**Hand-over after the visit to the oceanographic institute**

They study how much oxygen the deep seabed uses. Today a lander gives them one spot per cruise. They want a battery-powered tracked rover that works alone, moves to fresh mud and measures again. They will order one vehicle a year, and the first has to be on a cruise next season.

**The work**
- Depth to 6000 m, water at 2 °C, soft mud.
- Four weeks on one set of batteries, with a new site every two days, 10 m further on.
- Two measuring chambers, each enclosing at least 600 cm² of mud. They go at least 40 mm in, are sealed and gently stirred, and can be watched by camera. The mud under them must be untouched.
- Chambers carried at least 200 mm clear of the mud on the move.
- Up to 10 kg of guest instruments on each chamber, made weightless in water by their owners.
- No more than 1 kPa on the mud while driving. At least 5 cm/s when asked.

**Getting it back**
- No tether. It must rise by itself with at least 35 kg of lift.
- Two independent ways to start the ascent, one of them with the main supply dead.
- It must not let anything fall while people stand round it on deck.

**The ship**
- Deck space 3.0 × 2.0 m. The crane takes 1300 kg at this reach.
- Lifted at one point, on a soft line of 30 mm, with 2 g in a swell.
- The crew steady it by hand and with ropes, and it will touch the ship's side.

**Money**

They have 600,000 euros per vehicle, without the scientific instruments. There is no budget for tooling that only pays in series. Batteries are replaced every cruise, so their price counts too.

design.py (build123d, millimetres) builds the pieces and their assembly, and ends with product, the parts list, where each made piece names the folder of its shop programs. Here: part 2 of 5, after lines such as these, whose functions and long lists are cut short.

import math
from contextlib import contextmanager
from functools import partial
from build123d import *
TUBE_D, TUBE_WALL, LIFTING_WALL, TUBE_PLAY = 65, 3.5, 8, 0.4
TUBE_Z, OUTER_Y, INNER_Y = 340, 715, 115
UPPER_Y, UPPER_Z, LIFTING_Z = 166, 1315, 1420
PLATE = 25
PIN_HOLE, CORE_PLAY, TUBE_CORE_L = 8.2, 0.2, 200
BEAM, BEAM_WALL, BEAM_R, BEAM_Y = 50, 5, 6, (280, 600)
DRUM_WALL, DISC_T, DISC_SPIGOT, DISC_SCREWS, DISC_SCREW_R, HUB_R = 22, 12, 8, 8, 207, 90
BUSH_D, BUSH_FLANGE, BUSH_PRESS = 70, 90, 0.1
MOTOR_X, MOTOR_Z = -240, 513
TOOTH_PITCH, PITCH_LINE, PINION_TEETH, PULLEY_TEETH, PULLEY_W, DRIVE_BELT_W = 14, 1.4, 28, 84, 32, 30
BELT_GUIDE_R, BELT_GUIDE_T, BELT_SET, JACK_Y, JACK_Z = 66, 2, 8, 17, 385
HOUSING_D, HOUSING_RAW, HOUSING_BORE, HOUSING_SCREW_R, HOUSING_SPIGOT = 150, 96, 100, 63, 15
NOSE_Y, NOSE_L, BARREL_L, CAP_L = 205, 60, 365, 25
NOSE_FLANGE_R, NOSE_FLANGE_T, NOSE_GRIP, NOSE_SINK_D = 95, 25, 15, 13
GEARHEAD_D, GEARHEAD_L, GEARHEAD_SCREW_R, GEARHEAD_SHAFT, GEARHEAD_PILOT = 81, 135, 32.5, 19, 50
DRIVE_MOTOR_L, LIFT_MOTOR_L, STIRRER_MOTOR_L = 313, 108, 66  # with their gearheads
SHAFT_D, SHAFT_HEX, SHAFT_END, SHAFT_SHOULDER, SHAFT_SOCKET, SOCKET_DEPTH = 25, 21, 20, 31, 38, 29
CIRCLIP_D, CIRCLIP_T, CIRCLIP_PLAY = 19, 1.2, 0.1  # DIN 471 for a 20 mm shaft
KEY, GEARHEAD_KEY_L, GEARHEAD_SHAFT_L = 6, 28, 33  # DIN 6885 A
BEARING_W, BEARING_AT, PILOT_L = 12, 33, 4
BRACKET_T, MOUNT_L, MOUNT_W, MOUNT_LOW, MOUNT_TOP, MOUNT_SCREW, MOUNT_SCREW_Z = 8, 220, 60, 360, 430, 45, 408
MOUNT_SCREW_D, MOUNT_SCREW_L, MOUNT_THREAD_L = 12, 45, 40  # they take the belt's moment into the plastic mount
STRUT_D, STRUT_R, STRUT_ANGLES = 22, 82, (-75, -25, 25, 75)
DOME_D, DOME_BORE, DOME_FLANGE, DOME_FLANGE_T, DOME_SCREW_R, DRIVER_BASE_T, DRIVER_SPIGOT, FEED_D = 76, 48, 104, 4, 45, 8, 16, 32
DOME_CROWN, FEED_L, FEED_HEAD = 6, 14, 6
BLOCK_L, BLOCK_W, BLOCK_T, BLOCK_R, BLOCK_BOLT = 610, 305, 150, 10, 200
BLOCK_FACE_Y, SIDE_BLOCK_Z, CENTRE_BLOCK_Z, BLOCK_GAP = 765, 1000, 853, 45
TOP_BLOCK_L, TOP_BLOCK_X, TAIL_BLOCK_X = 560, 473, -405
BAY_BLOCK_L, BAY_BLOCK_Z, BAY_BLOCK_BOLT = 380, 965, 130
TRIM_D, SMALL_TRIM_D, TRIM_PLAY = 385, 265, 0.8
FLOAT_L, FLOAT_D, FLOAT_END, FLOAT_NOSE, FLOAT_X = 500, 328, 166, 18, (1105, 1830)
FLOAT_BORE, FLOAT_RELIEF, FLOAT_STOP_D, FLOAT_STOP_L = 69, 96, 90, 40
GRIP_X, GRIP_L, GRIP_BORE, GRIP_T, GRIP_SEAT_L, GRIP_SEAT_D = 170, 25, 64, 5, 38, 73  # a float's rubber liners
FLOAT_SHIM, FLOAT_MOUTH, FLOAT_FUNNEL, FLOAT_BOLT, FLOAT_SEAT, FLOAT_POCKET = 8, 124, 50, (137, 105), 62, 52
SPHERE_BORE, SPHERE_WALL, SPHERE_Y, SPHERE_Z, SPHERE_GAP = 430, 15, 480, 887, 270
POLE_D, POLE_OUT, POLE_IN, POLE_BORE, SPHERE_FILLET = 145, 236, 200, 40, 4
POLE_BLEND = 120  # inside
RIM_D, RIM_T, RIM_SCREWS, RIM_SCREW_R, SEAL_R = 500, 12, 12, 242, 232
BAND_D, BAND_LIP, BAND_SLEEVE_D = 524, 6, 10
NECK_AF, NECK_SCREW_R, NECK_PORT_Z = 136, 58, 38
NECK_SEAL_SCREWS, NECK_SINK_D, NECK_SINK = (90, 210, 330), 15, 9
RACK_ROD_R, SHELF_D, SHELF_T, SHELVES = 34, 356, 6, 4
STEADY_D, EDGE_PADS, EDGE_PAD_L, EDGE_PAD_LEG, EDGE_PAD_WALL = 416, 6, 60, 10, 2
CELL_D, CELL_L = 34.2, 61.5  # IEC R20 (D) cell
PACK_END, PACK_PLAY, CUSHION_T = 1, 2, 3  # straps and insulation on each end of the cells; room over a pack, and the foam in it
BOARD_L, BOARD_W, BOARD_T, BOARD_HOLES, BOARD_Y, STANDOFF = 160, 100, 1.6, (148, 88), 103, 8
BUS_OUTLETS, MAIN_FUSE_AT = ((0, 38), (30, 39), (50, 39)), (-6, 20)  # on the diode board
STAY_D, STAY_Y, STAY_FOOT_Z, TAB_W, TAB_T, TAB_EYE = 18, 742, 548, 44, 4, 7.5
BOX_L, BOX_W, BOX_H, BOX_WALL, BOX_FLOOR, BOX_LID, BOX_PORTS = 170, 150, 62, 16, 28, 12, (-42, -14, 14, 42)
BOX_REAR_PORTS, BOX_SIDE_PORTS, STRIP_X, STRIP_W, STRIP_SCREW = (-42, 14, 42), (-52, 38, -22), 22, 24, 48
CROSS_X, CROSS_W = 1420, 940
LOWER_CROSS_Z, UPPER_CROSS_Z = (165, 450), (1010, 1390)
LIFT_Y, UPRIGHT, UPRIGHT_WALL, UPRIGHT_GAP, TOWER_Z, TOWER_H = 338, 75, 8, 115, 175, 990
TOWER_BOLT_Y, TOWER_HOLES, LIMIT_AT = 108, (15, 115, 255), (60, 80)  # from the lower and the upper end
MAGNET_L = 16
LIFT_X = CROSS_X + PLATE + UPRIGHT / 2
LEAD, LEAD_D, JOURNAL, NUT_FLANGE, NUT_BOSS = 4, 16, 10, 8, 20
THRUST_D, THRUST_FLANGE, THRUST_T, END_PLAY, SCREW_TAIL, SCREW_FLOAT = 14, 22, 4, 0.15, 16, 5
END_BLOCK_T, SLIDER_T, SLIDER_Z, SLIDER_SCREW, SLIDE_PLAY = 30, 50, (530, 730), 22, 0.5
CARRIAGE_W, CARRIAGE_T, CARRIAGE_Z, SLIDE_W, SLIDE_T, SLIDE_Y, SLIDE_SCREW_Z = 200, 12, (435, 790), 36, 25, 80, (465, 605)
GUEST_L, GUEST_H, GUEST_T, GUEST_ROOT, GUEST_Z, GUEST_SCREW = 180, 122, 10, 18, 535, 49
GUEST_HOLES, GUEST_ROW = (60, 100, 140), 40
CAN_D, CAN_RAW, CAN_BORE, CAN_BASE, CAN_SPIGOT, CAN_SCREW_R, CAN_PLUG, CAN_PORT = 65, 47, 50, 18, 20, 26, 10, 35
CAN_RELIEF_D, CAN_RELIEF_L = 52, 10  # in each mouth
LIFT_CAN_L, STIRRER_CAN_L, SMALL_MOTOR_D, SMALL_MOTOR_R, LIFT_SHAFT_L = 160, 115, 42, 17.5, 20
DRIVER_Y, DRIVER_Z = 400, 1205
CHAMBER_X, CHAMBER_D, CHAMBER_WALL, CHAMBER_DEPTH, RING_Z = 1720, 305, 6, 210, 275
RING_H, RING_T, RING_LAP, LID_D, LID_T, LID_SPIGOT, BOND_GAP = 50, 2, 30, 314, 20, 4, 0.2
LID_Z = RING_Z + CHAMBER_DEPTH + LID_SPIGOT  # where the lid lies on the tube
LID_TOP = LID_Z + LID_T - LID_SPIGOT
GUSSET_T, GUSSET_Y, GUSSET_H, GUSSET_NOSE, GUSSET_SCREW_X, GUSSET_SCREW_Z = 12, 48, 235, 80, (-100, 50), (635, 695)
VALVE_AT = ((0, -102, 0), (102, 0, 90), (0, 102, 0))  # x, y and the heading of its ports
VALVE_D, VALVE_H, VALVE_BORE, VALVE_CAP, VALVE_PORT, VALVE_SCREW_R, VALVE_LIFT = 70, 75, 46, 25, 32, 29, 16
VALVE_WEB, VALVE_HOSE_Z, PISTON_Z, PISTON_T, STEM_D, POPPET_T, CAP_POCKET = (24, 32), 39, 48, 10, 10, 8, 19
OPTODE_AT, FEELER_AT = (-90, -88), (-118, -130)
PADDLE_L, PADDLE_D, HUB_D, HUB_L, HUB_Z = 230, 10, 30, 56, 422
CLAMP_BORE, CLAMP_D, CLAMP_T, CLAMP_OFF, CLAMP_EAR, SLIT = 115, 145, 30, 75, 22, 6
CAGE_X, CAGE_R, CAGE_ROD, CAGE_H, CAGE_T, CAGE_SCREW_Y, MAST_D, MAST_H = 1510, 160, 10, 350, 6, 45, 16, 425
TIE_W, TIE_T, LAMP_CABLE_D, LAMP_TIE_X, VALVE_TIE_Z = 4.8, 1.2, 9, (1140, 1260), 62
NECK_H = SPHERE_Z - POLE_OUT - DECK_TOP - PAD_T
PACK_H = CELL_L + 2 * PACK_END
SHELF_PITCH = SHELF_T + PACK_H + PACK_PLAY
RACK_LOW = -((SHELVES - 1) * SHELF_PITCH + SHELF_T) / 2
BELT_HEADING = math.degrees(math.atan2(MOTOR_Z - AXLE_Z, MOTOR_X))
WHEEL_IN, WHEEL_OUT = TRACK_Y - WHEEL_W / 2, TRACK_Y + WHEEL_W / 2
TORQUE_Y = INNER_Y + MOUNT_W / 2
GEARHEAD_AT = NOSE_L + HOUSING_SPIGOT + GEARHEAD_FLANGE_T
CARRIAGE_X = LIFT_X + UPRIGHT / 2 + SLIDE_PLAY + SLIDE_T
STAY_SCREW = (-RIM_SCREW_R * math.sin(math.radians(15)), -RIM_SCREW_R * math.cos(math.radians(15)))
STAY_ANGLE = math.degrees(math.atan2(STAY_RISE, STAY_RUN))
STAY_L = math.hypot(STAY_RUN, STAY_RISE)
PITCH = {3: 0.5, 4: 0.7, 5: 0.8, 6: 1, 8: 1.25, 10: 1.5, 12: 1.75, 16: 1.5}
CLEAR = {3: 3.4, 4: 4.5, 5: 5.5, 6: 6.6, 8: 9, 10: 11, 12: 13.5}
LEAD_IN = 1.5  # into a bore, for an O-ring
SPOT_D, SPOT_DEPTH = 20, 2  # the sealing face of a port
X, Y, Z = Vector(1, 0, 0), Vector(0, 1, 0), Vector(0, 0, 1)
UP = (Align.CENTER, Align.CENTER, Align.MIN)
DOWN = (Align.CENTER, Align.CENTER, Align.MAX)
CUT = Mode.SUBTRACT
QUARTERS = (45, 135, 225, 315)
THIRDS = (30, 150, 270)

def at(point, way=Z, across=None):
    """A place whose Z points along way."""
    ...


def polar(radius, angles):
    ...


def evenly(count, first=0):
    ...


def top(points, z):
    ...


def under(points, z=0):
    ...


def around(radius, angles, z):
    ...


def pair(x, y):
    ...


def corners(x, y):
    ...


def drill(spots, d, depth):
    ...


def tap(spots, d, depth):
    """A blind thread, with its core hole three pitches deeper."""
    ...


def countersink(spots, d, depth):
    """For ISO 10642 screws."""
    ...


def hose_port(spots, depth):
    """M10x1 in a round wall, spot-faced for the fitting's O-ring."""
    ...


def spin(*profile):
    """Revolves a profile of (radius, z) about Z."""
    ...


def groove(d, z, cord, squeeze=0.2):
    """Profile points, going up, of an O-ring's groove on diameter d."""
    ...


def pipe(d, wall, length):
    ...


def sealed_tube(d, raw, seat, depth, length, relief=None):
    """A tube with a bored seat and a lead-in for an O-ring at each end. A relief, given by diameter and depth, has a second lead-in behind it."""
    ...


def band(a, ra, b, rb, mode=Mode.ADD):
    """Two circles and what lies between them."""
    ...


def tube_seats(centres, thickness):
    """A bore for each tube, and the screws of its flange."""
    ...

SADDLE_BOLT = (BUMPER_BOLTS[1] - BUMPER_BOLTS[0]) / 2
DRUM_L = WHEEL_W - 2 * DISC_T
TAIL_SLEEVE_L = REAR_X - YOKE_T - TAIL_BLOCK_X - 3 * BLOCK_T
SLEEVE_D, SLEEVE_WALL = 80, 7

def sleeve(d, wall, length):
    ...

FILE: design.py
def make_drive_cap():
    r, spigot = HOUSING_D / 2, HOUSING_BORE - 0.3
    with BuildPart() as cap:
        spin((FEED_D / 2, -HOUSING_SPIGOT), (spigot / 2 - 1, -HOUSING_SPIGOT), (spigot / 2, 1 - HOUSING_SPIGOT), *groove(spigot, -7, 3), (spigot / 2, 0),
             (r, 0), (r, CAP_L - 2), (r - 2, CAP_L), (FEED_D / 2 + 1, CAP_L), (FEED_D / 2, CAP_L - 2))
        drill(top(polar(HOUSING_SCREW_R, QUARTERS), CAP_L), CLEAR[6], CAP_L)
        tap(top(polar(DOME_SCREW_R, evenly(4)), CAP_L), 5, 18)
    return cap.part


def make_drive_motor():
    """60 mm brushless motor with Hall sensors on its 81 mm planetary gearhead."""
    with BuildPart() as motor:
        spin((10, -PILOT_L), (GEARHEAD_PILOT / 2 - 0.03, -PILOT_L), (GEARHEAD_PILOT / 2 - 0.03, 0), (GEARHEAD_D / 2, 0), (GEARHEAD_D / 2, GEARHEAD_L), (30, GEARHEAD_L),
             (30, DRIVE_MOTOR_L), (0, DRIVE_MOTOR_L), (0, 30), (14, 30), (14, 10), (GEARHEAD_SHAFT / 2 + 0.05, 10), (GEARHEAD_SHAFT / 2 + 0.05, -PILOT_L))
        drill(under(polar(GEARHEAD_SCREW_R, QUARTERS)), 6, 18)
    return motor.part


def make_drive_motor_output():
    with BuildPart() as shaft:
        r, tip = GEARHEAD_SHAFT / 2, -GEARHEAD_SHAFT_L
        spin((0, tip), (r - 1, tip), (r, tip + 1), (r, 10.1), (13.9, 10.1), (13.9, 29.9), (0, 29.9))
        with BuildSketch(Plane.YZ.offset(r - 3.5)):
            with Locations((0, tip + 0.5 + GEARHEAD_KEY_L / 2)):
                SlotOverall(GEARHEAD_KEY_L, KEY, rotation=90)
        extrude(amount=KEY)
    return shaft.part


PULLEY_AT = WHEEL_IN + BELT_GUIDE_T - NOSE_Y  # the shaft's shoulder, from the face of the nose
HEX_L = PULLEY_W + 2 * BELT_GUIDE_T
SOCKET_KEY_TOP = GEARHEAD_SHAFT / 2 + 2.8  # DIN 6885 keyway
SHAFT_TOP = GEARHEAD_AT - PILOT_L - 2
CIRCLIP_AT = PULLEY_AT - HEX_L - CIRCLIP_T - 2 * CIRCLIP_PLAY


def turned_shaft():
    tip, shoulder, end, socket = TORQUE_Y - NOSE_Y - 2, BEARING_AT + BEARING_W, SHAFT_TOP, GEARHEAD_SHAFT / 2 + 0.02
    small, blank, seat, start = SHAFT_END / 2 - 0.015, SHAFT_D / 2 - 0.5, SHAFT_D / 2 + 0.005, PULLEY_AT - HEX_L
    notch = [(small, CIRCLIP_AT), (CIRCLIP_D / 2, CIRCLIP_AT), (CIRCLIP_D / 2, start - CIRCLIP_PLAY), (small, start - CIRCLIP_PLAY)]
    with BuildPart() as shaft:
        spin((0, tip), (small - 1, tip), (small, tip + 1), *notch, (small, start), (blank, start), (blank, PULLEY_AT + 0.5), (SHAFT_D / 2, PULLEY_AT + 2), (SHAFT_D / 2, BEARING_AT - 2),
             (seat, BEARING_AT - 1), (seat, shoulder), (SHAFT_SHOULDER / 2, shoulder), (SHAFT_SHOULDER / 2, shoulder + 1.5), (SHAFT_SOCKET / 2, shoulder + 1.5), (SHAFT_SOCKET / 2, end),
             (socket + 0.5, end), (socket, end - 0.5), (socket, end - SOCKET_DEPTH), (0, end - SOCKET_DEPTH))
    return shaft.part


def make_drive_shaft():
    with BuildPart() as shaft:
        add(turned_shaft())
        with BuildSketch(Plane.XY.offset(SHAFT_TOP)):
            SlotCenterPoint((SOCKET_KEY_TOP / 2, 0), (SOCKET_KEY_TOP, 0), KEY)
        extrude(amount=-SOCKET_DEPTH, mode=CUT)
        with BuildSketch(Plane.XY.offset(PULLEY_AT)):
            Circle(SHAFT_D)
            RegularPolygon(SHAFT_HEX / 2 - 0.03, 6, major_radius=False, mode=CUT)
        extrude(amount=-HEX_L, mode=CUT)
    return shaft.part


def make_retaining_ring():
    with BuildPart() as ring:
        with BuildSketch():
            with Locations((0.6, 0)):
                Circle(CIRCLIP_D / 2 + 2.2)
            with Locations(*[(-CIRCLIP_D / 2 - 1.4, k * 3) for k in (-1, 1)]):
                Circle(2)
                Circle(0.9, mode=CUT)
            Circle(CIRCLIP_D / 2, mode=CUT)
            Rectangle(CIRCLIP_D, 1.6, align=(Align.MAX, Align.CENTER), mode=CUT)
        extrude(amount=CIRCLIP_T)
    return ring.part


SHAFT_BUSH_D, STRUT_L = 32, NOSE_Y - TORQUE_Y - BRACKET_T


def make_shaft_bush():
    bore, seat, end = SHAFT_END / 2 + 0.15, (SHAFT_BUSH_D + BUSH_PRESS) / 2, STRUT_L + PULLEY_AT - HEX_L - CIRCLIP_T - 1
    with BuildPart() as bush:
        spin((bore, -BRACKET_T), (seat - 0.5, -BRACKET_T), (seat, 1 - BRACKET_T), (seat, 0), (20, 0), (20, end), (bore + 0.5, end), (bore, end - 0.5))
    return bush.part


def bracket_outline(radius):
    """A ring on a foot, drawn about the motor's axis."""
    low, high = MOUNT_SCREW_Z - 22 - MOTOR_Z, MOUNT_TOP + 12 - MOTOR_Z
    with BuildSketch(mode=Mode.PRIVATE) as outline:
        Circle(radius)
        Polygon((-MOUNT_L / 2, low), (MOUNT_L / 2, low), (MOUNT_L / 2, high - 10), (radius + 4, high), (radius, 0),
                (-radius, 0), (-radius - 4, high), (-MOUNT_L / 2, high - 10), align=None)
    extrude(outline.sketch, BRACKET_T)
    drill(top([(k * MOUNT_SCREW, MOUNT_SCREW_Z - MOTOR_Z) for k in (-1, 1)], BRACKET_T), CLEAR[MOUNT_SCREW_D], BRACKET_T)


def make_ring_bracket():
    """Carries the drive's outer end by its dome, which slides in it: at depth the tubes close 3.5 more than the housing shortens."""
    with BuildPart() as bracket:
        bracket_outline(DOME_FLANGE / 2 + 4)
        drill(top([(0, 0)], BRACKET_T), DOME_D + 0.5, BRACKET_T)
    return bracket.part


def make_torque_bracket():
    with BuildPart() as bracket:
        bracket_outline(NOSE_FLANGE_R)
        drill(top([(0, 0)], BRACKET_T), SHAFT_BUSH_D, BRACKET_T)
        drill(top(polar(STRUT_R, [BELT_HEADING + a for a in STRUT_ANGLES]), BRACKET_T), CLEAR[8], BRACKET_T)
    return bracket.part


def make_drive_strut():
    """Four take the whole torque; their ends press the nose with 14 MPa at its peak."""
    return sleeve(STRUT_D, (STRUT_D - CLEAR[8]) / 2, STRUT_L)


MOUNT_H = MOUNT_TOP - MOUNT_LOW


def make_drive_mount():
    """Sits astride a tube; a jack screw pushes it along its slots to tension the belt, and takes the belt's pull. Drawn with its cradle up."""
    with BuildPart() as mount:
        Box(MOUNT_L, MOUNT_W, MOUNT_H, align=UP)
        drill([at((MOUNT_L / 2, 0, MOUNT_TOP - TUBE_Z), X)], TUBE_D, MOUNT_L)
        with BuildSketch():
            with Locations(*pair(SADDLE_BOLT, 0)):
                SlotCenterToCenter(2 * BELT_SET, CLEAR[8])
        extrude(amount=MOUNT_H, mode=CUT)
        tap([at((k * MOUNT_L / 2, -JACK_Y, MOUNT_TOP - JACK_Z), k * X) for k in (-1, 1)], 8, 36)
        tap([at((k * MOUNT_SCREW, MOUNT_W / 2, MOUNT_TOP - MOUNT_SCREW_Z), Y) for k in (-1, 1)], MOUNT_SCREW_D, MOUNT_THREAD_L)
    return mount.part


DRIVER_FLOOR = DRIVER_BASE_T + DRIVER_SPIGOT
DRIVER_SCREW = 17
DOME_SEAL_AT = DRIVER_BASE_T + DRIVER_SPIGOT / 2
DOME_CENTRE = DRIVER_SPIGOT + 2
DOME_TOP = DOME_CENTRE + DOME_CROWN + DOME_D / 2 - 2


def make_driver_base():
    """Closes the dry dome. Its stem is tapped M16x1.5 for the motor's leads: a feedthrough under oil, a connector in the sea."""
    stem, spigot, bore = FEED_D - 0.1, DOME_BORE - 0.1, 8
    with BuildPart() as base:
        spin((bore, -FEED_L), (stem / 2 - 1, -FEED_L), (stem / 2, 1 - FEED_L), *groove(stem, -8, 2), (stem / 2, 0), (DOME_FLANGE / 2, 0), (DOME_FLANGE / 2, DRIVER_BASE_T), (spigot / 2, DRIVER_BASE_T),
             *groove(spigot, DOME_SEAL_AT, 2), (spigot / 2, DRIVER_FLOOR - 1), (spigot / 2 - 1, DRIVER_FLOOR), (bore, DRIVER_FLOOR))
        drill(under(polar(DOME_SCREW_R, evenly(4))), CLEAR[5], DRIVER_BASE_T)
        tap(top(pair(DRIVER_SCREW, 0), DRIVER_FLOOR), 3, 8)
    return base.part


def make_feedthrough():
    """Sea pressure holds its head and O-ring on the stem."""
    with BuildPart() as unit:
        spin((0, -PLUG_THREAD), (7, -PLUG_THREAD), (8, 1 - PLUG_THREAD), (8, 0), (0, 0))
        with BuildSketch():
            RegularPolygon(11, 6, major_radius=False)
        extrude(amount=FEED_HEAD)
    return unit.part


def make_driver_dome():
    """Its crown is thickened round the connector's thread: 190 MPa there at 6000 m, and 130 in the wall."""
    with BuildPart() as dome:
        with BuildSketch(Plane.XZ):
            with Locations((0, DOME_CENTRE + DOME_CROWN)):
                Circle(DOME_D / 2)
            Rectangle(DOME_D, DOME_CENTRE + DOME_CROWN, align=(Align.CENTER, Align.MIN))
            Rectangle(DOME_FLANGE, DOME_FLANGE_T, align=(Align.CENTER, Align.MIN))
            with Locations((0, DOME_CENTRE)):
                Circle(DOME_BORE / 2, mode=CUT)
            Rectangle(DOME_BORE, DOME_CENTRE, align=(Align.CENTER, Align.MIN), mode=CUT)
            Polygon((0, 0), (DOME_BORE / 2 + 0.7, 0), (DOME_BORE / 2, LEAD_IN), (0, LEAD_IN), align=None, mode=CUT)
            Rectangle(DOME_FLANGE, DOME_TOP, align=Align.MIN, mode=Mode.INTERSECT)
        revolve(axis=Axis.Z)
        drill(top([(0, 0)], DOME_TOP), 16, DOME_TOP)
        drill(under(polar(DOME_SCREW_R, evenly(4))), CLEAR[5], DOME_FLANGE_T)
    return dome.part


def make_motor_driver():
    with BuildPart() as driver:
        Cylinder(22, 5, align=UP)
        with Locations(*top(pair(0, 12), 5)):
            Box(22, 9, 7, align=UP)
        drill(top(pair(DRIVER_SCREW, 0), 5), CLEAR[3], 5)
        drill(top([(0, 0)], 5), 10, 5)
    return driver.part


# ---------------------------------------------------------------- Buoyancy
# Syntactic foam, glass microspheres in epoxy, 625 kg/m3. Blocks, trim cores and float halves come from the foam's maker, drilled and coated.

def foam_block(length):
    Box(length, BLOCK_W, BLOCK_T, align=UP)
    fillet(edges().filter_by(Axis.Z), BLOCK_R)
    fillet(edges().filter_by(Plane.XY), BLOCK_R - 2)


def make_foam_block():
    with BuildPart() as block:
        foam_block(BLOCK_L)
        drill(top(pair(BLOCK_BOLT, 0), BLOCK_T), 12, BLOCK_T)
    return block.part


def make_deck_block():
    """Lies across two beams; X points outboard."""
    with BuildPart() as block:
        foam_block(TOP_BLOCK_L)
        drill(top([(y - BLOCK_FACE_Y + TOP_BLOCK_L / 2, 0) for y in BEAM_Y], BLOCK_T), 12, BLOCK_T)
    return block.part


def make_bay_block():
    # Stands between the side blocks; a socket reaches the centre blocks' nut through it
    with BuildPart() as block:
        foam_block(BAY_BLOCK_L)
        drill(top(pair(BAY_BLOCK_BOLT, 0), BLOCK_T), 12, BLOCK_T)
        drill(top([(CENTRE_BLOCK_Z + BLOCK_BOLT - BAY_BLOCK_Z, 0)], BLOCK_T), 36, BLOCK_T)
    return block.part


TRIM_L = DRUM_L - 2 * DISC_SPIGOT - TRIM_PLAY


def trim_core(d):
    # In a wheel, on the ends of its bushes. The large one lifts under the battery and a small one in each wheel next to it,
    # so that the rover hangs level in the sea and stands on the middle of its tracks
    return sleeve(d, (d - BUSH_D - TRIM_PLAY) / 2, TRIM_L)


def make_tail_block():
    with BuildPart() as block:
        foam_block(BLOCK_L)
        drill(top(pair(UPPER_Y, 0), BLOCK_T), TUBE_D + 1, BLOCK_T)
    return block.part


END_NUT_SINK = 14


def make_end_block():
    """The last of the tail blocks; a rod pins it to both tubes."""
    with BuildPart() as block:
        add(make_tail_block())
        ends = [at((s * BLOCK_L / 2, 0, BLOCK_T / 2), s * X) for s in (-1, 1)]
        drill(ends, CLEAR[8], BLOCK_L / 2)
        drill(ends, 26, END_NUT_SINK)
    return block.part


def float_section():
    """Half the outline along X: an arc between two round noses. Inside are the seats of two liners, and a pocket for the stop."""
    end, bore, seat, pocket = FLOAT_L / 2, FLOAT_BORE / 2, GRIP_SEAT_D / 2, FLOAT_STOP_L / 2 + 1
    far, near = GRIP_X + GRIP_SEAT_L / 2, GRIP_X - GRIP_SEAT_L / 2
    inside = [(end, FLOAT_END / 2), (end, FLOAT_MOUTH / 2), (end - FLOAT_FUNNEL, bore), (far, bore), (far, seat), (near, seat), (near, bore),
              (pocket, bore), (pocket, FLOAT_RELIEF / 2)]
    with BuildSketch(mode=Mode.PRIVATE) as section:
        with BuildLine():
            ThreePointArc((-end, FLOAT_END / 2), (0, FLOAT_D / 2), (end, FLOAT_END / 2))
            Polyline(*inside, *[(-x, r) for x, r in reversed(inside)])
        make_face()
        fillet([v for v in section.vertices() if abs(v.X) > end - 1], FLOAT_NOSE)
    return section.face()


def make_float_half():
    with BuildPart() as half:
        revolve(float_section(), Axis.X, 180)
        Box(2 * FLOAT_L, 2 * FLOAT_D, FLOAT_SHIM, mode=CUT)
        with Locations(*top(corners(*FLOAT_BOLT), FLOAT_SEAT)):
            Cone(FLOAT_POCKET / 2 - 1, FLOAT_POCKET / 2 + 1, FLOAT_D / 2 - FLOAT_SEAT, align=UP, mode=CUT)
        drill(top(corners(*FLOAT_BOLT), FLOAT_SEAT), CLEAR[10], FLOAT_SEAT)
    return half.part


def make_float_shim():
    """Lies between the halves on each side of the tube, so that the bolts don't crush the foam."""
    with BuildPart() as shim:
        extrude(float_section(), FLOAT_SHIM / 2, both=True)
        Box(FLOAT_L, FLOAT_RELIEF, FLOAT_SHIM, mode=CUT)
        drill(top([p for p in corners(*FLOAT_BOLT) if p[1] > 0], FLOAT_SHIM / 2), CLEAR[10], FLOAT_SHIM)
    return shim.part


def make_float_liner():
    # Stretched onto the tube. The halves squeeze its wall by 1, a fifth, of which the tube's tolerance and the depth take 0.3 at most
    return sleeve(GRIP_BORE + 2 * GRIP_T, GRIP_T, GRIP_L)


def make_float_stop():
    # Pinned to an upper tube inside a bow float, which then can't leave the tube even with slack bolts
    with BuildPart() as stop:
        pipe(FLOAT_STOP_D, (FLOAT_STOP_D - TUBE_D - 1) / 2, FLOAT_STOP_L)
        drill(around(FLOAT_STOP_D / 2, [0], FLOAT_STOP_L / 2), 8, FLOAT_STOP_D)
    return stop.part


def make_tail_sleeve():
    return sleeve(SLEEVE_D, SLEEVE_WALL, TAIL_SLEEVE_L)


def make_block_spacer():
    return sleeve(40, 14, BLOCK_GAP)


# ---------------------------------------------------------------- Pressure spheres
# The halves are forged, turned and drilled in Ti-6Al-4V, and in nothing softer: at 6000 m the wall bears 495 MPa, and the pole's port and
# the rim's land 535, against a least yield of 830. Each closed sphere is proved at 750 bar.

RIM_SCREW_AT = polar(RIM_SCREW_R, evenly(RIM_SCREWS, 180 / RIM_SCREWS))
RACK_THREADS = under(polar(RACK_ROD_R, evenly(3, 180)), POLE_IN)


def sphere_outside():
    """A dome on its rim, with a boss on its pole; all of it is turned."""
    outer = SPHERE_BORE / 2 + SPHERE_WALL
    with BuildPart() as half:
        with BuildSketch(Plane.XZ) as section:
            Circle(outer)
            Rectangle(POLE_D / 2, POLE_OUT, align=Align.MIN)
            Rectangle(RIM_D / 2, RIM_T, align=Align.MIN)
            Rectangle(RIM_D, RIM_D, align=Align.MIN, mode=Mode.INTERSECT)
            fillet([v for v in section.vertices() if v.Y > 1 and abs(math.hypot(v.X, v.Y) - outer) < 0.01], SPHERE_FILLET)
        revolve(axis=Axis.Z)
    return half.part


def sphere_inside():
    with BuildPart() as room:
        with BuildSketch(Plane.XZ) as section:
            Circle(SPHERE_BORE / 2)
            Rectangle(SPHERE_BORE, POLE_IN, align=Align.MIN, mode=Mode.INTERSECT)
            fillet(section.vertices().group_by(Axis.Y)[-1].sort_by(Axis.X)[-1], POLE_BLEND)
        revolve(axis=Axis.Z)
    return room.part


def make_sphere_top():
    with BuildPart() as half:
        add(sphere_outside())
        add(sphere_inside(), mode=CUT)
        drill(under(RIM_SCREW_AT), CLEAR[6], RIM_T)
    return half.part


def make_sphere_bottom():
    with BuildPart() as half:
        add(sphere_outside())
        add(sphere_inside(), mode=CUT)
        with BuildSketch():
            Circle(SEAL_R + 3.5)
            Circle(SEAL_R - 2, mode=CUT)
        extrude(amount=3, mode=CUT)  # outside the shell, which bears on its whole wall; squeezes the 4 mm cord by a quarter
        drill(under(RIM_SCREW_AT), 6, RIM_T)
        drill(top([(0, 0)], POLE_OUT), POLE_BORE, POLE_OUT - POLE_IN)
        tap(top(polar(NECK_SCREW_R, NECK_SEAL_SCREWS), POLE_OUT), 8, 15)
        tap(RACK_THREADS, 6, 12)
    return half.part


def make_sphere_band():
    """Fends the rim and centres both halves; drawn lip down."""
    with BuildPart() as ring:
        pipe(BAND_D, BAND_D / 2 - RIM_SCREW_R + 7, 2 * RIM_T + BAND_LIP)
        drill(top([(0, 0)], 2 * RIM_T + BAND_LIP), RIM_D + 2, 2 * RIM_T)
        drill(under(RIM_SCREW_AT), BAND_SLEEVE_D + 0.2, BAND_LIP)
    return ring.part


def make_band_sleeve():
    # Carries a rim screw's load through the band's lip, metal on metal
    return sleeve(BAND_SLEEVE_D, 1.8, BAND_LIP)


NECK_SEAL_R = 32


def make_sphere_neck():
    """Pedestal with a port on each of its six faces. Three sunk screws close it on the sphere; three others hold it on the pad."""
    with BuildPart() as neck:
        with BuildSketch():
            RegularPolygon(NECK_AF / 2, 6, major_radius=False, rotation=30)
        extrude(amount=NECK_H)
        with BuildSketch(Plane.XY.offset(NECK_H)):
            Circle(NECK_SEAL_R + 2.7)
            Circle(NECK_SEAL_R - 1.5, mode=CUT)
        extrude(amount=-2.3, mode=CUT)
        drill(top([(0, 0)], NECK_H), POLE_BORE, NECK_H - NECK_PORT_Z + 12)
        drill(under(polar(NECK_SCREW_R, NECK_SEAL_SCREWS)), CLEAR[8], NECK_H)
        drill(under(polar(NECK_SCREW_R, NECK_SEAL_SCREWS)), NECK_SINK_D, NECK_SINK)
        tap(under(polar(NECK_SCREW_R, THIRDS)), 10, 20)
        drill(around(NECK_AF / 2, evenly(6), NECK_PORT_Z), 16, 16)
        drill(around(NECK_AF / 2, evenly(6), NECK_PORT_Z), 16 - PITCH[16], NECK_AF / 2 - 12)
    return neck.part


def make_stay():
    """Mitred to meet an upright tab at its foot and a level one at its head. It floods through two holes."""
    with BuildPart() as stay:
        with Locations((0, 0, -STAY_D * 2)):
            pipe(STAY_D, 2, STAY_L + 4 * STAY_D)
        sin, cos = math.sin(math.radians(STAY_ANGLE)), math.cos(math.radians(STAY_ANGLE))
        split(bisect_by=Plane((0, 0, 0), z_dir=(sin, 0, cos)))
        split(bisect_by=Plane((0, 0, STAY_L), z_dir=(cos, 0, -sin)))
        drill([at((STAY_D / 2, 0, z), X) for z in (40, STAY_L - 40)], 3.5, STAY_D / 2)
    return stay.part


def make_stay_tab():
    with BuildPart() as tab:
        with BuildSketch():
            band((0, 0), TAB_EYE, (STAY_Y - SPHERE_Y + STAY_SCREW[1], 0), TAB_W / 2)
        extrude(amount=TAB_T)
        drill(top([(0, 0)], TAB_T), CLEAR[6], TAB_T)
    return tab.part


RACK_ROD_AT = polar(RACK_ROD_R, evenly(3))
BOARD_HOLE_AT = corners(BOARD_HOLES[0] / 2, BOARD_HOLES[1] / 2)


def shelf_plate(d):
    Cylinder(d / 2, SHELF_T, align=UP)
    drill(top([(0, 0)], SHELF_T), POLE_BORE, SHELF_T)
    drill(top(RACK_ROD_AT, SHELF_T), CLEAR[6], SHELF_T)


def make_rack_shelf():
    with BuildPart() as shelf:
        shelf_plate(SHELF_D)
        drill(top([(x, y + s * BOARD_Y) for x, y in BOARD_HOLE_AT for s in (-1, 1)], SHELF_T), 3, SHELF_T)
    return shelf.part


def make_steady_shelf():
    # The two middle shelves of the battery lean on the sphere's wall, below and above the stack's centre of mass.
    # They take every side load, and the legs bear only the weight, with 3.3 MPa at 2 g
    with BuildPart() as shelf:
        shelf_plate(STEADY_D)
    return shelf.part


def make_edge_pad():
    """Rubber U-profile on a steady shelf's edge. The sphere squeezes its nose by 1, and by 1.6 at depth."""
    height = SHELF_T + 2 * EDGE_PAD_WALL
    with BuildPart() as pad:
        with BuildSketch(Plane.XZ):
            with Locations((STEADY_D / 2, SHELF_T / 2)):
                Circle(height / 2)
                Rectangle(EDGE_PAD_LEG, height, align=(Align.MAX, Align.CENTER))
                Rectangle(EDGE_PAD_LEG, SHELF_T, align=(Align.MAX, Align.CENTER), mode=CUT)
        revolve(axis=Axis.Z, revolution_arc=math.degrees(2 * EDGE_PAD_L / STEADY_D))
    return pad.part


RACK_LEG_L = POLE_IN + RACK_LOW


def make_rack_leg():
    return sleeve(12, 2.5, RACK_LEG_L)


def make_rack_spacer():
    return sleeve(12, 2.5, SHELF_PITCH - SHELF_T)


PACK_R = SHELF_D / 2 - 3

def make_battery_pack():
    """Eighty cells, four strings of twenty, round the rack's rods."""
    grid = [(CELL_D * (i + j / 2), CELL_D * j * math.sqrt(3) / 2) for i in range(-8, 9) for j in range(-6, 7)]
    cells = [p for p in grid if 1.5 < math.hypot(*p) / CELL_D < 4.7] + polar(CELL_D, (60, 180))
    with BuildPart() as pack:
        with BuildSketch(Plane.XY.offset(PACK_END)):
            with Locations(*cells):
                Circle(CELL_D / 2 - 0.3)
        extrude(amount=CELL_L)
        with BuildSketch(Plane.XY, Plane.XY.offset(PACK_H - PACK_END)):
            Circle(PACK_R)
            Circle(CELL_D / 2, mode=CUT)
            with Locations(*RACK_ROD_AT):
                Circle(6.5, mode=CUT)
        extrude(amount=PACK_END)
    return pack.part


def make_pack_cushion():
    """Closed-cell ring, squeezed by a third: it holds a pack down, whatever the length of its cells."""
    return sleeve(2 * PACK_R - 60, 50, CUSHION_T)


def circuit_board():
    with BuildPart() as board:
        Box(BOARD_L, BOARD_W, BOARD_T, align=UP)
        drill(top(BOARD_HOLE_AT, BOARD_T), 3.2, BOARD_T)
    return board.part


def make_relay_board():
    return circuit_board()


def make_diode_board():
    with BuildPart() as board:
        add(circuit_board())
        drill(top([MAIN_FUSE_AT], BOARD_T), 2.4, BOARD_T)  # for the peg of the fuse holder
    return board.part


def module(length, width, height):
    """A boxed unit on a base plate with the boards' hole pattern."""
    with BuildPart() as unit:
        Box(BOARD_L, BOARD_W, 2, align=UP)
        Box(length, width, height, align=UP)
        drill(top(BOARD_HOLE_AT, 2), CLEAR[3], 2)
    return unit.part


def make_standoff():
    with BuildPart() as post:
        with BuildSketch():
            RegularPolygon(2.75, 6, major_radius=False)
        extrude(amount=STANDOFF)
        Cylinder(1.5, SHELF_T, align=DOWN)
        drill(top([(0, 0)], STANDOFF), 3, 6)
    return post.part


BOX_SCREW_AT = corners(BOX_L / 2 - 9, BOX_W / 2 - 9) + pair(BOX_L / 2 - 8, 0) + pair(0, BOX_W / 2 - 8)
BOX_PORT_Z, BOX_OIL_AT = BOX_FLOOR + 14, (-40, -40)


def box_ports():
    ends = [at((k * BOX_L / 2, y, BOX_PORT_Z), k * X) for k, row in ((1, BOX_PORTS), (-1, BOX_REAR_PORTS)) for y in row]
    return ends + [at((x, -BOX_W / 2, BOX_PORT_Z), -Y) for x in BOX_SIDE_PORTS]


def make_junction_box():
    """Oil-filled."""
    with BuildPart() as box:
        with BuildSketch():
            RectangleRounded(BOX_L, BOX_W, 10)
        extrude(amount=BOX_H)
        with BuildSketch(Plane.XY.offset(BOX_FLOOR)):
            RectangleRounded(BOX_L - 2 * BOX_WALL, BOX_W - 2 * BOX_WALL, 12)
        extrude(amount=BOX_H, mode=CUT)
        tap(top(BOX_SCREW_AT, BOX_H), 5, 14)
        tap(under(polar(NECK_SCREW_R, THIRDS)), 10, 20)
        tap(top(corners(STRIP_X, STRIP_SCREW), BOX_FLOOR), 4, 10)
        drill(box_ports(), 16, BOX_WALL + 2)
    return box.part


def make_junction_lid():
    with BuildPart() as lid:
        with BuildSketch():
            RectangleRounded(BOX_L, BOX_W, 10)
        extrude(amount=BOX_LID)
        drill(top(BOX_SCREW_AT, BOX_LID), CLEAR[5], BOX_LID)
        drill(top([BOX_OIL_AT], BOX_LID), 10, BOX_LID)
    return lid.part


GASKET_T, GASKET_SET = 2, 1.6  # free, and squeezed


def make_junction_gasket():
    with BuildPart() as gasket:
        with BuildSketch():
            RectangleRounded(BOX_L, BOX_W, 10)
            RectangleRounded(BOX_L - 2 * BOX_WALL, BOX_W - 2 * BOX_WALL, 12, mode=CUT)
        extrude(amount=GASKET_T)
        drill(top(BOX_SCREW_AT, GASKET_T), CLEAR[5], GASKET_T)
    return gasket.part


def make_terminal_strip():
    """Ten blocks of two decks."""
    with BuildPart() as strip:
        Box(STRIP_W, 2 * STRIP_SCREW + 12, 4, align=UP)
        with GridLocations(0, 8, 1, 10):
            Box(STRIP_W, 7, 18, align=UP)
            Box(STRIP_W / 2, 7, 30, align=UP)
        drill(top(pair(0, STRIP_SCREW), 4), CLEAR[4], 4)
    return strip.part


# ---------------------------------------------------------------- Chamber lifts

def tower_bolts(heights):
    return [(s * LIFT_Y + k * TOWER_BOLT_Y, z) for s, k in corners(1, 1) for z in heights]


LOWER_BOLT_Z = tuple(TOWER_Z + h for h in TOWER_HOLES[:2])
UPPER_BOLT_Z = tuple(TOWER_Z + TOWER_H - h for h in TOWER_HOLES[:2])
CLAMP_BOLT_Z = TOWER_Z + TOWER_H - TOWER_HOLES[2]

# Housed instruments: diameter, length, tilt from straight down, half the spacing of their two screws
CANS = {"Survey camera": (90, 190, 50, 52), "Strobe": (76, 150, 50, 46), "Fluorescence camera": (52, 110, 0, 62),
        "Rinse pump": (56, 100, 0, 58), "Valve pump": (44, 105, 0, 60), "Chamber camera": (40, 100, 0, 58)}
UPPER_CANS = (("Survey camera", -75, 1065), ("Strobe", 75, 1065))
LOWER_CANS = (("Fluorescence camera", -42, 250), ("Fluorescence camera", 42, 250))
RINSE_PUMPS = ((-LIFT_Y, 368), (LIFT_Y, 368))
CARRIAGE_CANS = (("Chamber camera", 0, 655), ("Valve pump", 80, 690))
MANIFOLD_AT, MANIFOLD_SCREW, MANIFOLD_H, MANIFOLD_Z = (-78, 690), 48, 32, (250, 1290)
OPTODE_Z, JET_Y, JET_Z, UPPER_PORT_Z = 410, 185, 195, 1185


def can_screws(name, y, z):
    half = CANS[name][3]
    return [(y + k * half, z - 40) if CANS[name][2] else (y + k * 13, z + k * half) for k in (-1, 1)]


def make_lower_cross_plate():
    low, high = LOWER_CROSS_Z
    with BuildPart() as plate:
        with BuildSketch():
            with Locations((0, (low + high) / 2)):
                RectangleRounded(CROSS_W, high - low, 20)
        extrude(amount=PLATE)
        tube_seats([(s * INNER_Y, TUBE_Z) for s in (-1, 1)], PLATE)
        drill(top(tower_bolts(LOWER_BOLT_Z), PLATE), CLEAR[8], PLATE)
        drill(top([p for can in LOWER_CANS for p in can_screws(*can)], PLATE), 5, PLATE)
        drill(top([(y - u, z + v) for y, z in RINSE_PUMPS for u, v in can_screws("Rinse pump", 0, 0)], PLATE), 5, PLATE)
        drill(top([(0, MANIFOLD_Z[0] + k * MANIFOLD_SCREW) for k in (-1, 1)], PLATE), 5, PLATE)
        drill(top([(0, OPTODE_Z)], PLATE), 16, PLATE)
        drill(top([(s * JET_Y, JET_Z) for s in (-1, 1)], PLATE), 13, PLATE)
    return plate.part


def make_upper_cross_plate():
    low, high = UPPER_CROSS_Z
    with BuildPart() as plate:
        with BuildSketch() as outline:
            with Locations((0, (low + high) / 2)):
                Rectangle(CROSS_W, high - low)
            fillet(outline.vertices().group_by(Axis.Y)[-1], 190)
            fillet(outline.vertices().group_by(Axis.Y)[0], 20)
        extrude(amount=PLATE)
        tube_seats([(s * UPPER_Y, UPPER_Z) for s in (-1, 1)], PLATE)
        drill(top(tower_bolts(UPPER_BOLT_Z), PLATE), CLEAR[8], PLATE)
        drill(top([(0, MANIFOLD_Z[1] + k * MANIFOLD_SCREW) for k in (-1, 1)], PLATE), 5, PLATE)
        drill(top([(0, UPPER_PORT_Z)], PLATE), 56, PLATE)
        drill(top([(s * (LIFT_Y - CAN_D / 2 + SPOT_DEPTH - ELBOW_OUT), TOWER_Z + TOWER_H + CAN_BASE + LIFT_CAN_L - CAN_PORT) for s in (-1, 1)], PLATE), 18, PLATE)
        drill(top([(s * DRIVER_Y, DRIVER_Z) for s in (-1, 1)], PLATE), FEED_D, PLATE)
        drill(top([(s * DRIVER_Y + u, DRIVER_Z + v) for s in (-1, 1) for u, v in polar(DOME_SCREW_R, evenly(4))], PLATE), 5, PLATE)
        drill(top([p for can in UPPER_CANS for p in can_screws(*can)], PLATE), 5, PLATE)
        tap([at((s * CAGE_SCREW_Y, high, PLATE / 2), Y) for s in (-1, 1)], 8, 24)
    return plate.part


LIMIT_Z = (LIMIT_AT[0], TOWER_H - LIMIT_AT[1])


def make_upright():
    """A channel, open toward +Y; the sliders run inside it."""
    with BuildPart() as upright:
        with BuildSketch():
            Rectangle(UPRIGHT, UPRIGHT, align=(Align.CENTER, Align.MIN))
            with Locations((0, UPRIGHT_WALL)):
                Rectangle(UPRIGHT - 2 * UPRIGHT_WALL, UPRIGHT, align=(Align.CENTER, Align.MIN), mode=CUT)
        extrude(amount=TOWER_H)
        y = UPRIGHT_GAP / 2 + UPRIGHT - TOWER_BOLT_Y
        drill([at((UPRIGHT / 2, y, z), X) for h in TOWER_HOLES for z in (h, TOWER_H - h)], CLEAR[8], UPRIGHT)
        drill([at((0, 0, z), -Y) for z in LIMIT_Z], 12, UPRIGHT_WALL)
    return upright.part


CHANNEL = UPRIGHT - 2 * UPRIGHT_WALL
SLIDER_W = UPRIGHT_GAP + 50


def make_channel_spacer():
    return sleeve(14, 2.5, CHANNEL - CORE_PLAY)


def end_block(bore):
    with BuildSketch(mode=Mode.PRIVATE) as outline:
        RectangleRounded(CHANNEL - 0.2, UPRIGHT_GAP + 2 * (UPRIGHT - UPRIGHT_WALL) - 0.4, 3)
    extrude(outline.sketch, END_BLOCK_T)
    drill(top([(0, 0)], END_BLOCK_T), bore, END_BLOCK_T)
    drill([at((CHANNEL / 2, k * TOWER_BOLT_Y, END_BLOCK_T / 2), X) for k in (-1, 1)], CLEAR[8], CHANNEL)


def make_screw_block():
    """At the head of a tower. The lead screw floats in it, as the uprights shorten at depth."""
    with BuildPart() as block:
        end_block(JOURNAL + 0.2)
        drill(top(pair(0, CAN_SCREW_R), END_BLOCK_T), CLEAR[5], END_BLOCK_T)
    return block.part


def make_foot_block():
    """Takes the lead screw's thrust both ways, between the sleeve's flange and a washer."""
    with BuildPart() as block:
        end_block(THRUST_D + 0.2)
    return block.part


SCREW_SHOULDER = END_BLOCK_T + END_PLAY + THRUST_T


def make_thrust_sleeve():
    # A nut clamps it to the lead screw's shoulder; its length sets the end play
    bore, r, seat = JOURNAL / 2 + 0.05, THRUST_D / 2, END_BLOCK_T + END_PLAY
    with BuildPart() as bush:
        spin((bore, -END_PLAY), (r - 0.5, -END_PLAY), (r, 0.5 - END_PLAY), (r, seat), (THRUST_FLANGE / 2, seat), (THRUST_FLANGE / 2, SCREW_SHOULDER - 0.5),
             (THRUST_FLANGE / 2 - 0.5, SCREW_SHOULDER), (bore, SCREW_SHOULDER))
    return bush.part


NUT_D, NUT_SCREW = 26, 20


def make_slider():
    nose, tongue, side = CARRIAGE_X - LIFT_X, CHANNEL / 2 - SLIDE_PLAY, UPRIGHT_GAP / 2 - SLIDE_PLAY
    with BuildPart() as slider:
        with BuildSketch():
            RectangleRounded(2 * tongue, SLIDER_W, 4)
            Rectangle(nose, 2 * side, align=(Align.MIN, Align.CENTER))
            with Locations(*[(tongue, k * side) for k in (-1, 1)]):
                Circle(7, mode=CUT)
        extrude(amount=SLIDER_T)
        drill(top([(0, 0)], SLIDER_T), NUT_D + 0.1, SLIDER_T)
        tap(top(pair(0, NUT_SCREW), SLIDER_T), 5, 14)
        tap([at((nose, k * SLIDER_SCREW, SLIDER_T / 2), X) for k in (-1, 1)], 8, 22)
        tap([at((0, k * SLIDER_W / 2, SLIDER_T / 2), k * Y) for k in (-1, 1)], 8, MAGNET_L + 3)  # for the magnet that trips a limit switch
    return slider.part


def make_lead_screw():
    """Tr16 x 4 with machined ends: M10 at the foot, and at the top a socket in which the motor's flatted shaft can slide."""
    low, high, end = SCREW_SHOULDER, TOWER_H - END_BLOCK_T - SCREW_FLOAT, TOWER_H + MOTOR_SEAT - SCREW_FLOAT
    with BuildPart() as screw:
        spin((0, -SCREW_TAIL), (JOURNAL / 2 - 1, -SCREW_TAIL), (JOURNAL / 2, 1 - SCREW_TAIL), (JOURNAL / 2, low), (LEAD_D / 2, low), (LEAD_D / 2, high),
             (JOURNAL / 2, high), (JOURNAL / 2, end - 1), (JOURNAL / 2 - 0.5, end), (0, end))
        with BuildSketch(Plane.XY.offset(end)):
            Circle(3.02)
            with Locations((2.52, 0)):
                Rectangle(2, 8, align=(Align.MIN, Align.CENTER), mode=CUT)
        extrude(amount=-LIFT_SHAFT_L, mode=CUT)
    return screw.part


def make_lead_nut():
    with BuildPart() as nut:
        spin((LEAD_D / 2 + 0.1, -36), (NUT_D / 2, -36), (NUT_D / 2, 0), (26, 0), (26, NUT_FLANGE), (NUT_D / 2, NUT_FLANGE), (NUT_D / 2, NUT_BOSS), (LEAD_D / 2 + 0.1, NUT_BOSS))
        drill(top(pair(0, NUT_SCREW), NUT_FLANGE), CLEAR[5], NUT_FLANGE)
    return nut.part


CAN_SEAL_AT, CAN_PIN_AT = 15, 6  # along a spigot, from its shoulder
CAN_LAND_R = CAN_RELIEF_D / 2 - 0.15
MOTOR_SEAT = CAN_BASE + CAN_SPIGOT


def can_spigot():
    """Profile points from the shoulder on: a land that fills the can's relief, then the O-ring's groove."""
    d, step = CAN_BORE - 0.3, CAN_RELIEF_L - 0.5
    return [(CAN_LAND_R, 0), (CAN_LAND_R, step), (d / 2, step), *groove(d, CAN_SEAL_AT, 2.5), (d / 2, CAN_SPIGOT - 1), (d / 2 - 1, CAN_SPIGOT)]


def make_can_base():
    """Foot of the oil-filled can round a lift or stirrer motor, with a 10 x 19 x 7 lip seal."""
    with BuildPart() as base:
        spin((10, 0), (CAN_D / 2, 0), (CAN_D / 2, CAN_BASE), *[(r, CAN_BASE + z) for r, z in can_spigot()], (6.5, MOTOR_SEAT), (6.5, 7), (9.5, 7), (9.5, 0.5))
        drill(under(pair(SMALL_MOTOR_R, 0)), CLEAR[4], MOTOR_SEAT)
        drill(under(pair(SMALL_MOTOR_R, 0)), 8, 6)
        tap(under(pair(0, CAN_SCREW_R)), 5, 12)
        tap(around(CAN_LAND_R, (45, 225), CAN_BASE + CAN_PIN_AT), 4, 11)
    return base.part


LIFT_CAN_PORT, STIRRER_CAN_PORT = at((0, CAN_D / 2, LIFT_CAN_L - CAN_PORT), Y, -X), at((-CAN_D / 2, 0, STIRRER_CAN_L - CAN_PORT), -X)


def can_tube(length, port):
    """The screws' holes open into a relief that is 1.3 wider than the O-ring, which so passes them untouched."""
    with BuildPart() as tube:
        sealed_tube(CAN_D, CAN_RAW, CAN_BORE, CAN_SPIGOT + 1, length, (CAN_RELIEF_D, CAN_RELIEF_L))
        hose_port([port], 12)
        drill([p for z in (CAN_PIN_AT, length - CAN_PIN_AT) for p in around(CAN_D / 2, (45, 225), z)], CLEAR[4], 12)
    return tube.part


def make_lift_can():
    return can_tube(LIFT_CAN_L, LIFT_CAN_PORT)


def make_stirrer_can():
    return can_tube(STIRRER_CAN_L, STIRRER_CAN_PORT)


def make_can_plug():
    with BuildPart() as plug:
        spin((8, -CAN_SPIGOT), *[(r, -z) for r, z in reversed(can_spigot())], (CAN_D / 2, 0), (CAN_D / 2, CAN_PLUG - 2), (CAN_D / 2 - 2, CAN_PLUG), (8, CAN_PLUG))
        tap(around(CAN_LAND_R, (45, 225), -CAN_PIN_AT), 4, 11)
    return plug.part


def gear_motor(length, shaft):
    with BuildPart() as motor:
        spin((shaft / 2 + 0.05, 0), (SMALL_MOTOR_D / 2, 0), (SMALL_MOTOR_D / 2, 0.45 * length), (18, 0.45 * length), (18, length), (0, length), (0, 15), (shaft / 2 + 0.05, 15))
        drill(under(pair(SMALL_MOTOR_R, 0)), 4, 9)
    return motor.part


def gear_motor_output(d, length, flat):
    with BuildPart() as shaft:
        spin((0, -length), (d / 2 - 0.5, -length), (d / 2, 0.5 - length), (d / 2, 14.9), (0, 14.9))
        with Locations((d / 2 - 0.5, 0, -length)):
            Box(2, d, flat, align=(Align.MIN, Align.CENTER, Align.MIN), mode=CUT)
    return shaft.part


GUEST_SCREW_Z = (GUEST_Z - GUEST_SCREW, GUEST_Z + GUEST_SCREW)


def make_carriage_plate():
    """Drawn in Y from the screw's axis, and the vehicle's Z."""
    low, high = CARRIAGE_Z
    with BuildPart() as plate:
        with BuildSketch():
            with Locations((0, (low + high) / 2)):
                RectangleRounded(CARRIAGE_W, high - low, 8)
        extrude(amount=CARRIAGE_T)
        countersink(top([(k * SLIDER_SCREW, z + SLIDER_T / 2) for k in (-1, 1) for z in SLIDER_Z], CARRIAGE_T), 8, CARRIAGE_T)
        countersink(top([(k * SLIDE_Y, z) for k in (-1, 1) for z in SLIDE_SCREW_Z], CARRIAGE_T), 6, CARRIAGE_T)
        drill(top([(k * SLIDE_Y, z) for k in (-1, 1) for z in GUEST_SCREW_Z], CARRIAGE_T), CLEAR[6], CARRIAGE_T)
        drill(top([(k * GUSSET_Y, z) for k in (-1, 1) for z in GUSSET_SCREW_Z], CARRIAGE_T), CLEAR[5], CARRIAGE_T)
        units = [p for can in CARRIAGE_CANS for p in can_screws(*can)] + [(MANIFOLD_AT[0], MANIFOLD_AT[1] + k * MANIFOLD_SCREW) for k in (-1, 1)]
        drill(top(units, CARRIAGE_T), 5, CARRIAGE_T)
    return plate.part


def make_slide_strip():
    low, high = CARRIAGE_Z
    with BuildPart() as strip:
        with BuildSketch():
            with Locations((0, (low + high) / 2 - 5)):
                RectangleRounded(SLIDE_W, high - low - 10, 4)
        extrude(amount=SLIDE_T)
        tap(top([(0, z) for z in SLIDE_SCREW_Z + GUEST_SCREW_Z], SLIDE_T), 6, 16)
        drill([at((SLIDE_W / 2, z, SLIDE_T / 2), X) for z in (570, 660, 745)], 10.5, SLIDE_W)
    return strip.part


def make_guest_bracket():
    """Reaches outboard from a carriage; guest instruments are clamped to its front. Drawn from the middle of its own screws."""
    with BuildPart() as bracket:
        with BuildSketch():
            with Locations((GUEST_L / 2 - GUEST_ROOT, 0)):
                RectangleRounded(GUEST_L, GUEST_H, 8)
        extrude(amount=GUEST_T)
        drill(top(pair(0, GUEST_SCREW), GUEST_T), CLEAR[6], GUEST_T)
        drill(top([(x, k * GUEST_ROW) for x in GUEST_HOLES for k in (-1, 0, 1)], GUEST_T), CLEAR[8], GUEST_T)
    return bracket.part


GUSSET_ROOT = CARRIAGE_X + CARRIAGE_T - CHAMBER_X


def make_gusset():
    """Drawn from the middle of the lid's top."""
    with BuildPart() as gusset:
        with BuildSketch():
            Polygon((GUSSET_ROOT, 0), (GUSSET_NOSE, 0), (GUSSET_NOSE, 55), (GUSSET_ROOT + 35, GUSSET_H), (GUSSET_ROOT, GUSSET_H), align=None)
            with BuildSketch(mode=CUT) as window:
                Polygon((GUSSET_ROOT + 32, 32), (GUSSET_NOSE - 20, 32), (GUSSET_ROOT + 32, GUSSET_H - 40), align=None)
                fillet(window.vertices(), 12)
        extrude(amount=GUSSET_T / 2, both=True)
        tap([at((x, 0, 0), -Y) for x in GUSSET_SCREW_X] + [at((GUSSET_ROOT, z - LID_TOP, 0), -X) for z in GUSSET_SCREW_Z], 5, 17)
    return gusset.part


def valve_screws():
    return [(x + u, y + v) for x, y, heading in VALVE_AT for u, v in polar(VALVE_SCREW_R, (heading + 60, heading + 240))]


LID_SEAL = (25, 1.5)  # squeezes the O-ring under the stirrer's can by a quarter


def make_chamber_lid():
    """Z = 0 is its top."""
    with BuildPart() as lid:
        with BuildSketch():
            Circle(LID_D / 2)
            band(tuple(0.7 * v for v in FEELER_AT), 30, FEELER_AT, 16)
            fillet([v for v in vertices() if abs(math.hypot(v.X, v.Y) - LID_D / 2) < 0.01 and v.X < 0], 10)
        extrude(amount=LID_SPIGOT - LID_T)
        Cylinder(CHAMBER_D / 2 - CHAMBER_WALL - 0.5, LID_T, align=DOWN)
        drill(top([v[:2] for v in VALVE_AT], 0), VALVE_PORT, LID_T)
        drill(top([(0, 0)], 0), JOURNAL + 0.5, LID_T)
        drill(top([(0, 0)], 0), *LID_SEAL)
        drill(top(valve_screws() + pair(0, CAN_SCREW_R) + [(x, k * GUSSET_Y) for x in GUSSET_SCREW_X for k in (-1, 1)], 0), CLEAR[5], LID_T)
        drill(top([OPTODE_AT], 0), 16, LID_T)
        drill(top([FEELER_AT], 0), 10, LID_T)
    return lid.part


CHAMBER_Z = RING_Z + RING_H - RING_LAP
RING_SCREW_Z = RING_H - RING_LAP / 2
RING_SCREWS = evenly(6, 30)


def make_chamber_tube():
    with BuildPart() as tube:
        pipe(CHAMBER_D, CHAMBER_WALL, LID_Z - CHAMBER_Z)
        drill(around(CHAMBER_D / 2, RING_SCREWS, RING_LAP / 2), 4, 10)
    return tube.part


def make_cutting_ring():
    """Drawn edge up."""
    r = CHAMBER_D / 2 + BOND_GAP
    with BuildPart() as ring:
        spin((r, 0), (r + RING_T, 0), (r + RING_T, RING_H - 3), (r + RING_T - 3 * math.tan(math.radians(30)), RING_H), (r, RING_H))
        drill(around(r + RING_T, RING_SCREWS, RING_H - RING_SCREW_Z), CLEAR[4], 6)
    return ring.part


VALVE_SCREW_AT = polar(VALVE_SCREW_R, (60, 240))
VALVE_PORTS = around(VALVE_D / 2, (0, 180), VALVE_HOSE_Z)


def make_valve_body():
    # Below the web it is open to the sea; above, pump water lifts the piston
    r, bore, stem = VALVE_D / 2, VALVE_BORE / 2, STEM_D / 2 + 0.06
    low, high = VALVE_WEB
    with BuildPart() as body:
        spin((bore, 0), (r, 0), (r, VALVE_H - 0.5), (r - 0.5, VALVE_H), (bore + 1, VALVE_H), (bore, VALVE_H - 2), (bore, high), (stem, high), (stem, low), (bore, low))
        drill(top(VALVE_SCREW_AT, VALVE_H), CLEAR[5], VALVE_H)
        drill(around(r, (130, 310), low / 2 + 1), 17, 18)
        hose_port(VALVE_PORTS, 16)
    return body.part


VALVE_SPRING_D, VALVE_SPRING_WIRE, VALVE_SPRING_FREE = 38, 2.5, 66
VALVE_SPRING_L = VALVE_H + CAP_POCKET - PISTON_Z - PISTON_T


def make_valve_cap():
    r, pocket = VALVE_D / 2, VALVE_SPRING_D / 2 + 1
    with BuildPart() as cap:
        spin((pocket, 0), (r - 0.5, 0), (r, 0.5), (r, VALVE_CAP - 3), (r - 3, VALVE_CAP), (1.75, VALVE_CAP), (1.75, CAP_POCKET), (pocket, CAP_POCKET))
        tap(under(VALVE_SCREW_AT), 5, 17)
    return cap.part


def make_valve_piston():
    d = VALVE_BORE - 0.2
    with BuildPart() as piston:
        spin((0, POPPET_T), (STEM_D / 2 - 0.5, POPPET_T), (STEM_D / 2, POPPET_T + 0.5), (STEM_D / 2, PISTON_Z), (d / 2 - 0.5, PISTON_Z), (d / 2, PISTON_Z + 0.5),
             *groove(d, PISTON_Z + PISTON_T / 2, 2.5, 0.16), (d / 2, PISTON_Z + PISTON_T), (0, PISTON_Z + PISTON_T))
        tap(under([(0, 0)], POPPET_T), 4, 11)
    return piston.part


POPPET_D, WASHER_T = 42, 2


def make_valve_poppet():
    with BuildPart() as poppet:
        spin((CLEAR[4] / 2, WASHER_T), (POPPET_D / 2, WASHER_T), (POPPET_D / 2, POPPET_T - 3), (POPPET_D / 2 - 3, POPPET_T), (CLEAR[4] / 2, POPPET_T))
    return poppet.part


def make_valve_washer():
    return sleeve(POPPET_D, (POPPET_D - CLEAR[4]) / 2, WASHER_T)


def make_valve_spring():
    return sleeve(VALVE_SPRING_D, VALVE_SPRING_WIRE, VALVE_SPRING_L)


ELBOW_OUT, ELBOW_UP = 16, 24


def make_elbow():
    """Screws in along -Z, onto its O-ring; the barb swivels, and points along +X."""
    with BuildPart() as elbow:
        Cylinder(5, 9, align=DOWN)
        Cylinder(9, ELBOW_OUT + 8, align=UP)
        with Locations(at((0, 0, ELBOW_OUT), X)):
            Cylinder(5, ELBOW_UP, align=UP)
        with Locations(at((14, 0, ELBOW_OUT), X)):
            Cylinder(9.5, 7, align=UP)
        drill(under([(0, 0)], -9), 6, ELBOW_OUT + 12)
        drill([at((ELBOW_UP, 0, ELBOW_OUT), X)], 5.8, ELBOW_UP)
    return elbow.part


def make_port_plug():
    with BuildPart() as plug:
        with BuildSketch():
            RegularPolygon(7, 6, major_radius=False)
        extrude(amount=6)
        Cylinder(5, 9, align=DOWN)
    return plug.part


def make_bladder():
    """Keeps a stirrer's can at sea pressure."""
    with BuildPart() as unit:
        spin((0, -9), (5, -9), (5, 0), (8, 0), (8, 10), (13, 15), (13, 45), (8, 52), (0, 52))
    return unit.part


PADDLE_Z = (10, 23)
HUB_SOCKET = 22


def make_stirrer_hub():
    r, bore = HUB_D / 2, JOURNAL / 2 + 0.025
    with BuildPart() as hub:
        spin((0, 0), (r - 1, 0), (r, 1), (r, HUB_L - 1), (r - 1, HUB_L), (bore, HUB_L), (bore, HUB_L - HUB_SOCKET), (0, HUB_L - HUB_SOCKET))
        for angle, z in zip((0, 90), PADDLE_Z):
            drill(around(r, [angle], z), PADDLE_D + 0.1, HUB_D)
        drill(around(r, [0], HUB_L - 10), 5, r)
    return hub.part


def make_stirrer_rod():
    with BuildPart() as rod:
        Cylinder(PADDLE_D / 2, PADDLE_L)
    return rod.part


# ---------------------------------------------------------------- Instruments and their mounts

CLAMP_SCREW_AT = CLAMP_D / 2 + 10


def make_instrument_clamp():
    """Slit collar on a foot; Y points away from the face that it is screwed to."""
    with BuildPart() as clamp:
        with BuildSketch() as outline:
            Circle(CLAMP_D / 2)
            with Locations((0, -CLAMP_OFF)):
                Rectangle(2 * TOWER_BOLT_Y + 30, 28, align=(Align.CENTER, Align.MIN))
            Rectangle(2 * CLAMP_EAR, CLAMP_SCREW_AT + 10, align=(Align.CENTER, Align.MIN))
            fillet([v for v in outline.vertices() if abs(math.hypot(v.X, v.Y) - CLAMP_D / 2) < 0.01 and abs(v.Y) > 1], 8)
            Circle(CLAMP_BORE / 2, mode=CUT)
            Rectangle(SLIT, CLAMP_D, align=(Align.CENTER, Align.MIN), mode=CUT)
        extrude(amount=CLAMP_T / 2, both=True)
        drill([at((k * TOWER_BOLT_Y, -CLAMP_OFF, 0), -Y) for k in (-1, 1)], 8, 28)
        drill([at((CLAMP_EAR, CLAMP_SCREW_AT, 0), X)], CLEAR[6], CLAMP_EAR)
        drill([at((-CLAMP_EAR, CLAMP_SCREW_AT, 0), -X)], 6, CLAMP_EAR)
    return clamp.part


COMPENSATOR_TOP = 95


def tie(d, cable=0):
    """Drawn tight round a cylinder, and over a cable on its +X side. Its head is on +Y."""
    r = d / 2
    with BuildPart() as strap:
        with BuildSketch():
            with Locations((0, r + 2)):
                Rectangle(6, 4 + TIE_T)
            for extra, mode in ((TIE_T, Mode.ADD), (0, CUT)):
                if cable:
                    band((0, 0), r + extra, (r + cable / 2, 0), cable / 2 + extra, mode)
                else:
                    Circle(r + extra, mode=mode)
        extrude(amount=TIE_W / 2, both=True)
    return strap.part


def make_cable_tie():
    return tie(TUBE_D, LAMP_CABLE_D + 0.4)


def make_valve_tie():
    return tie(VALVE_D)
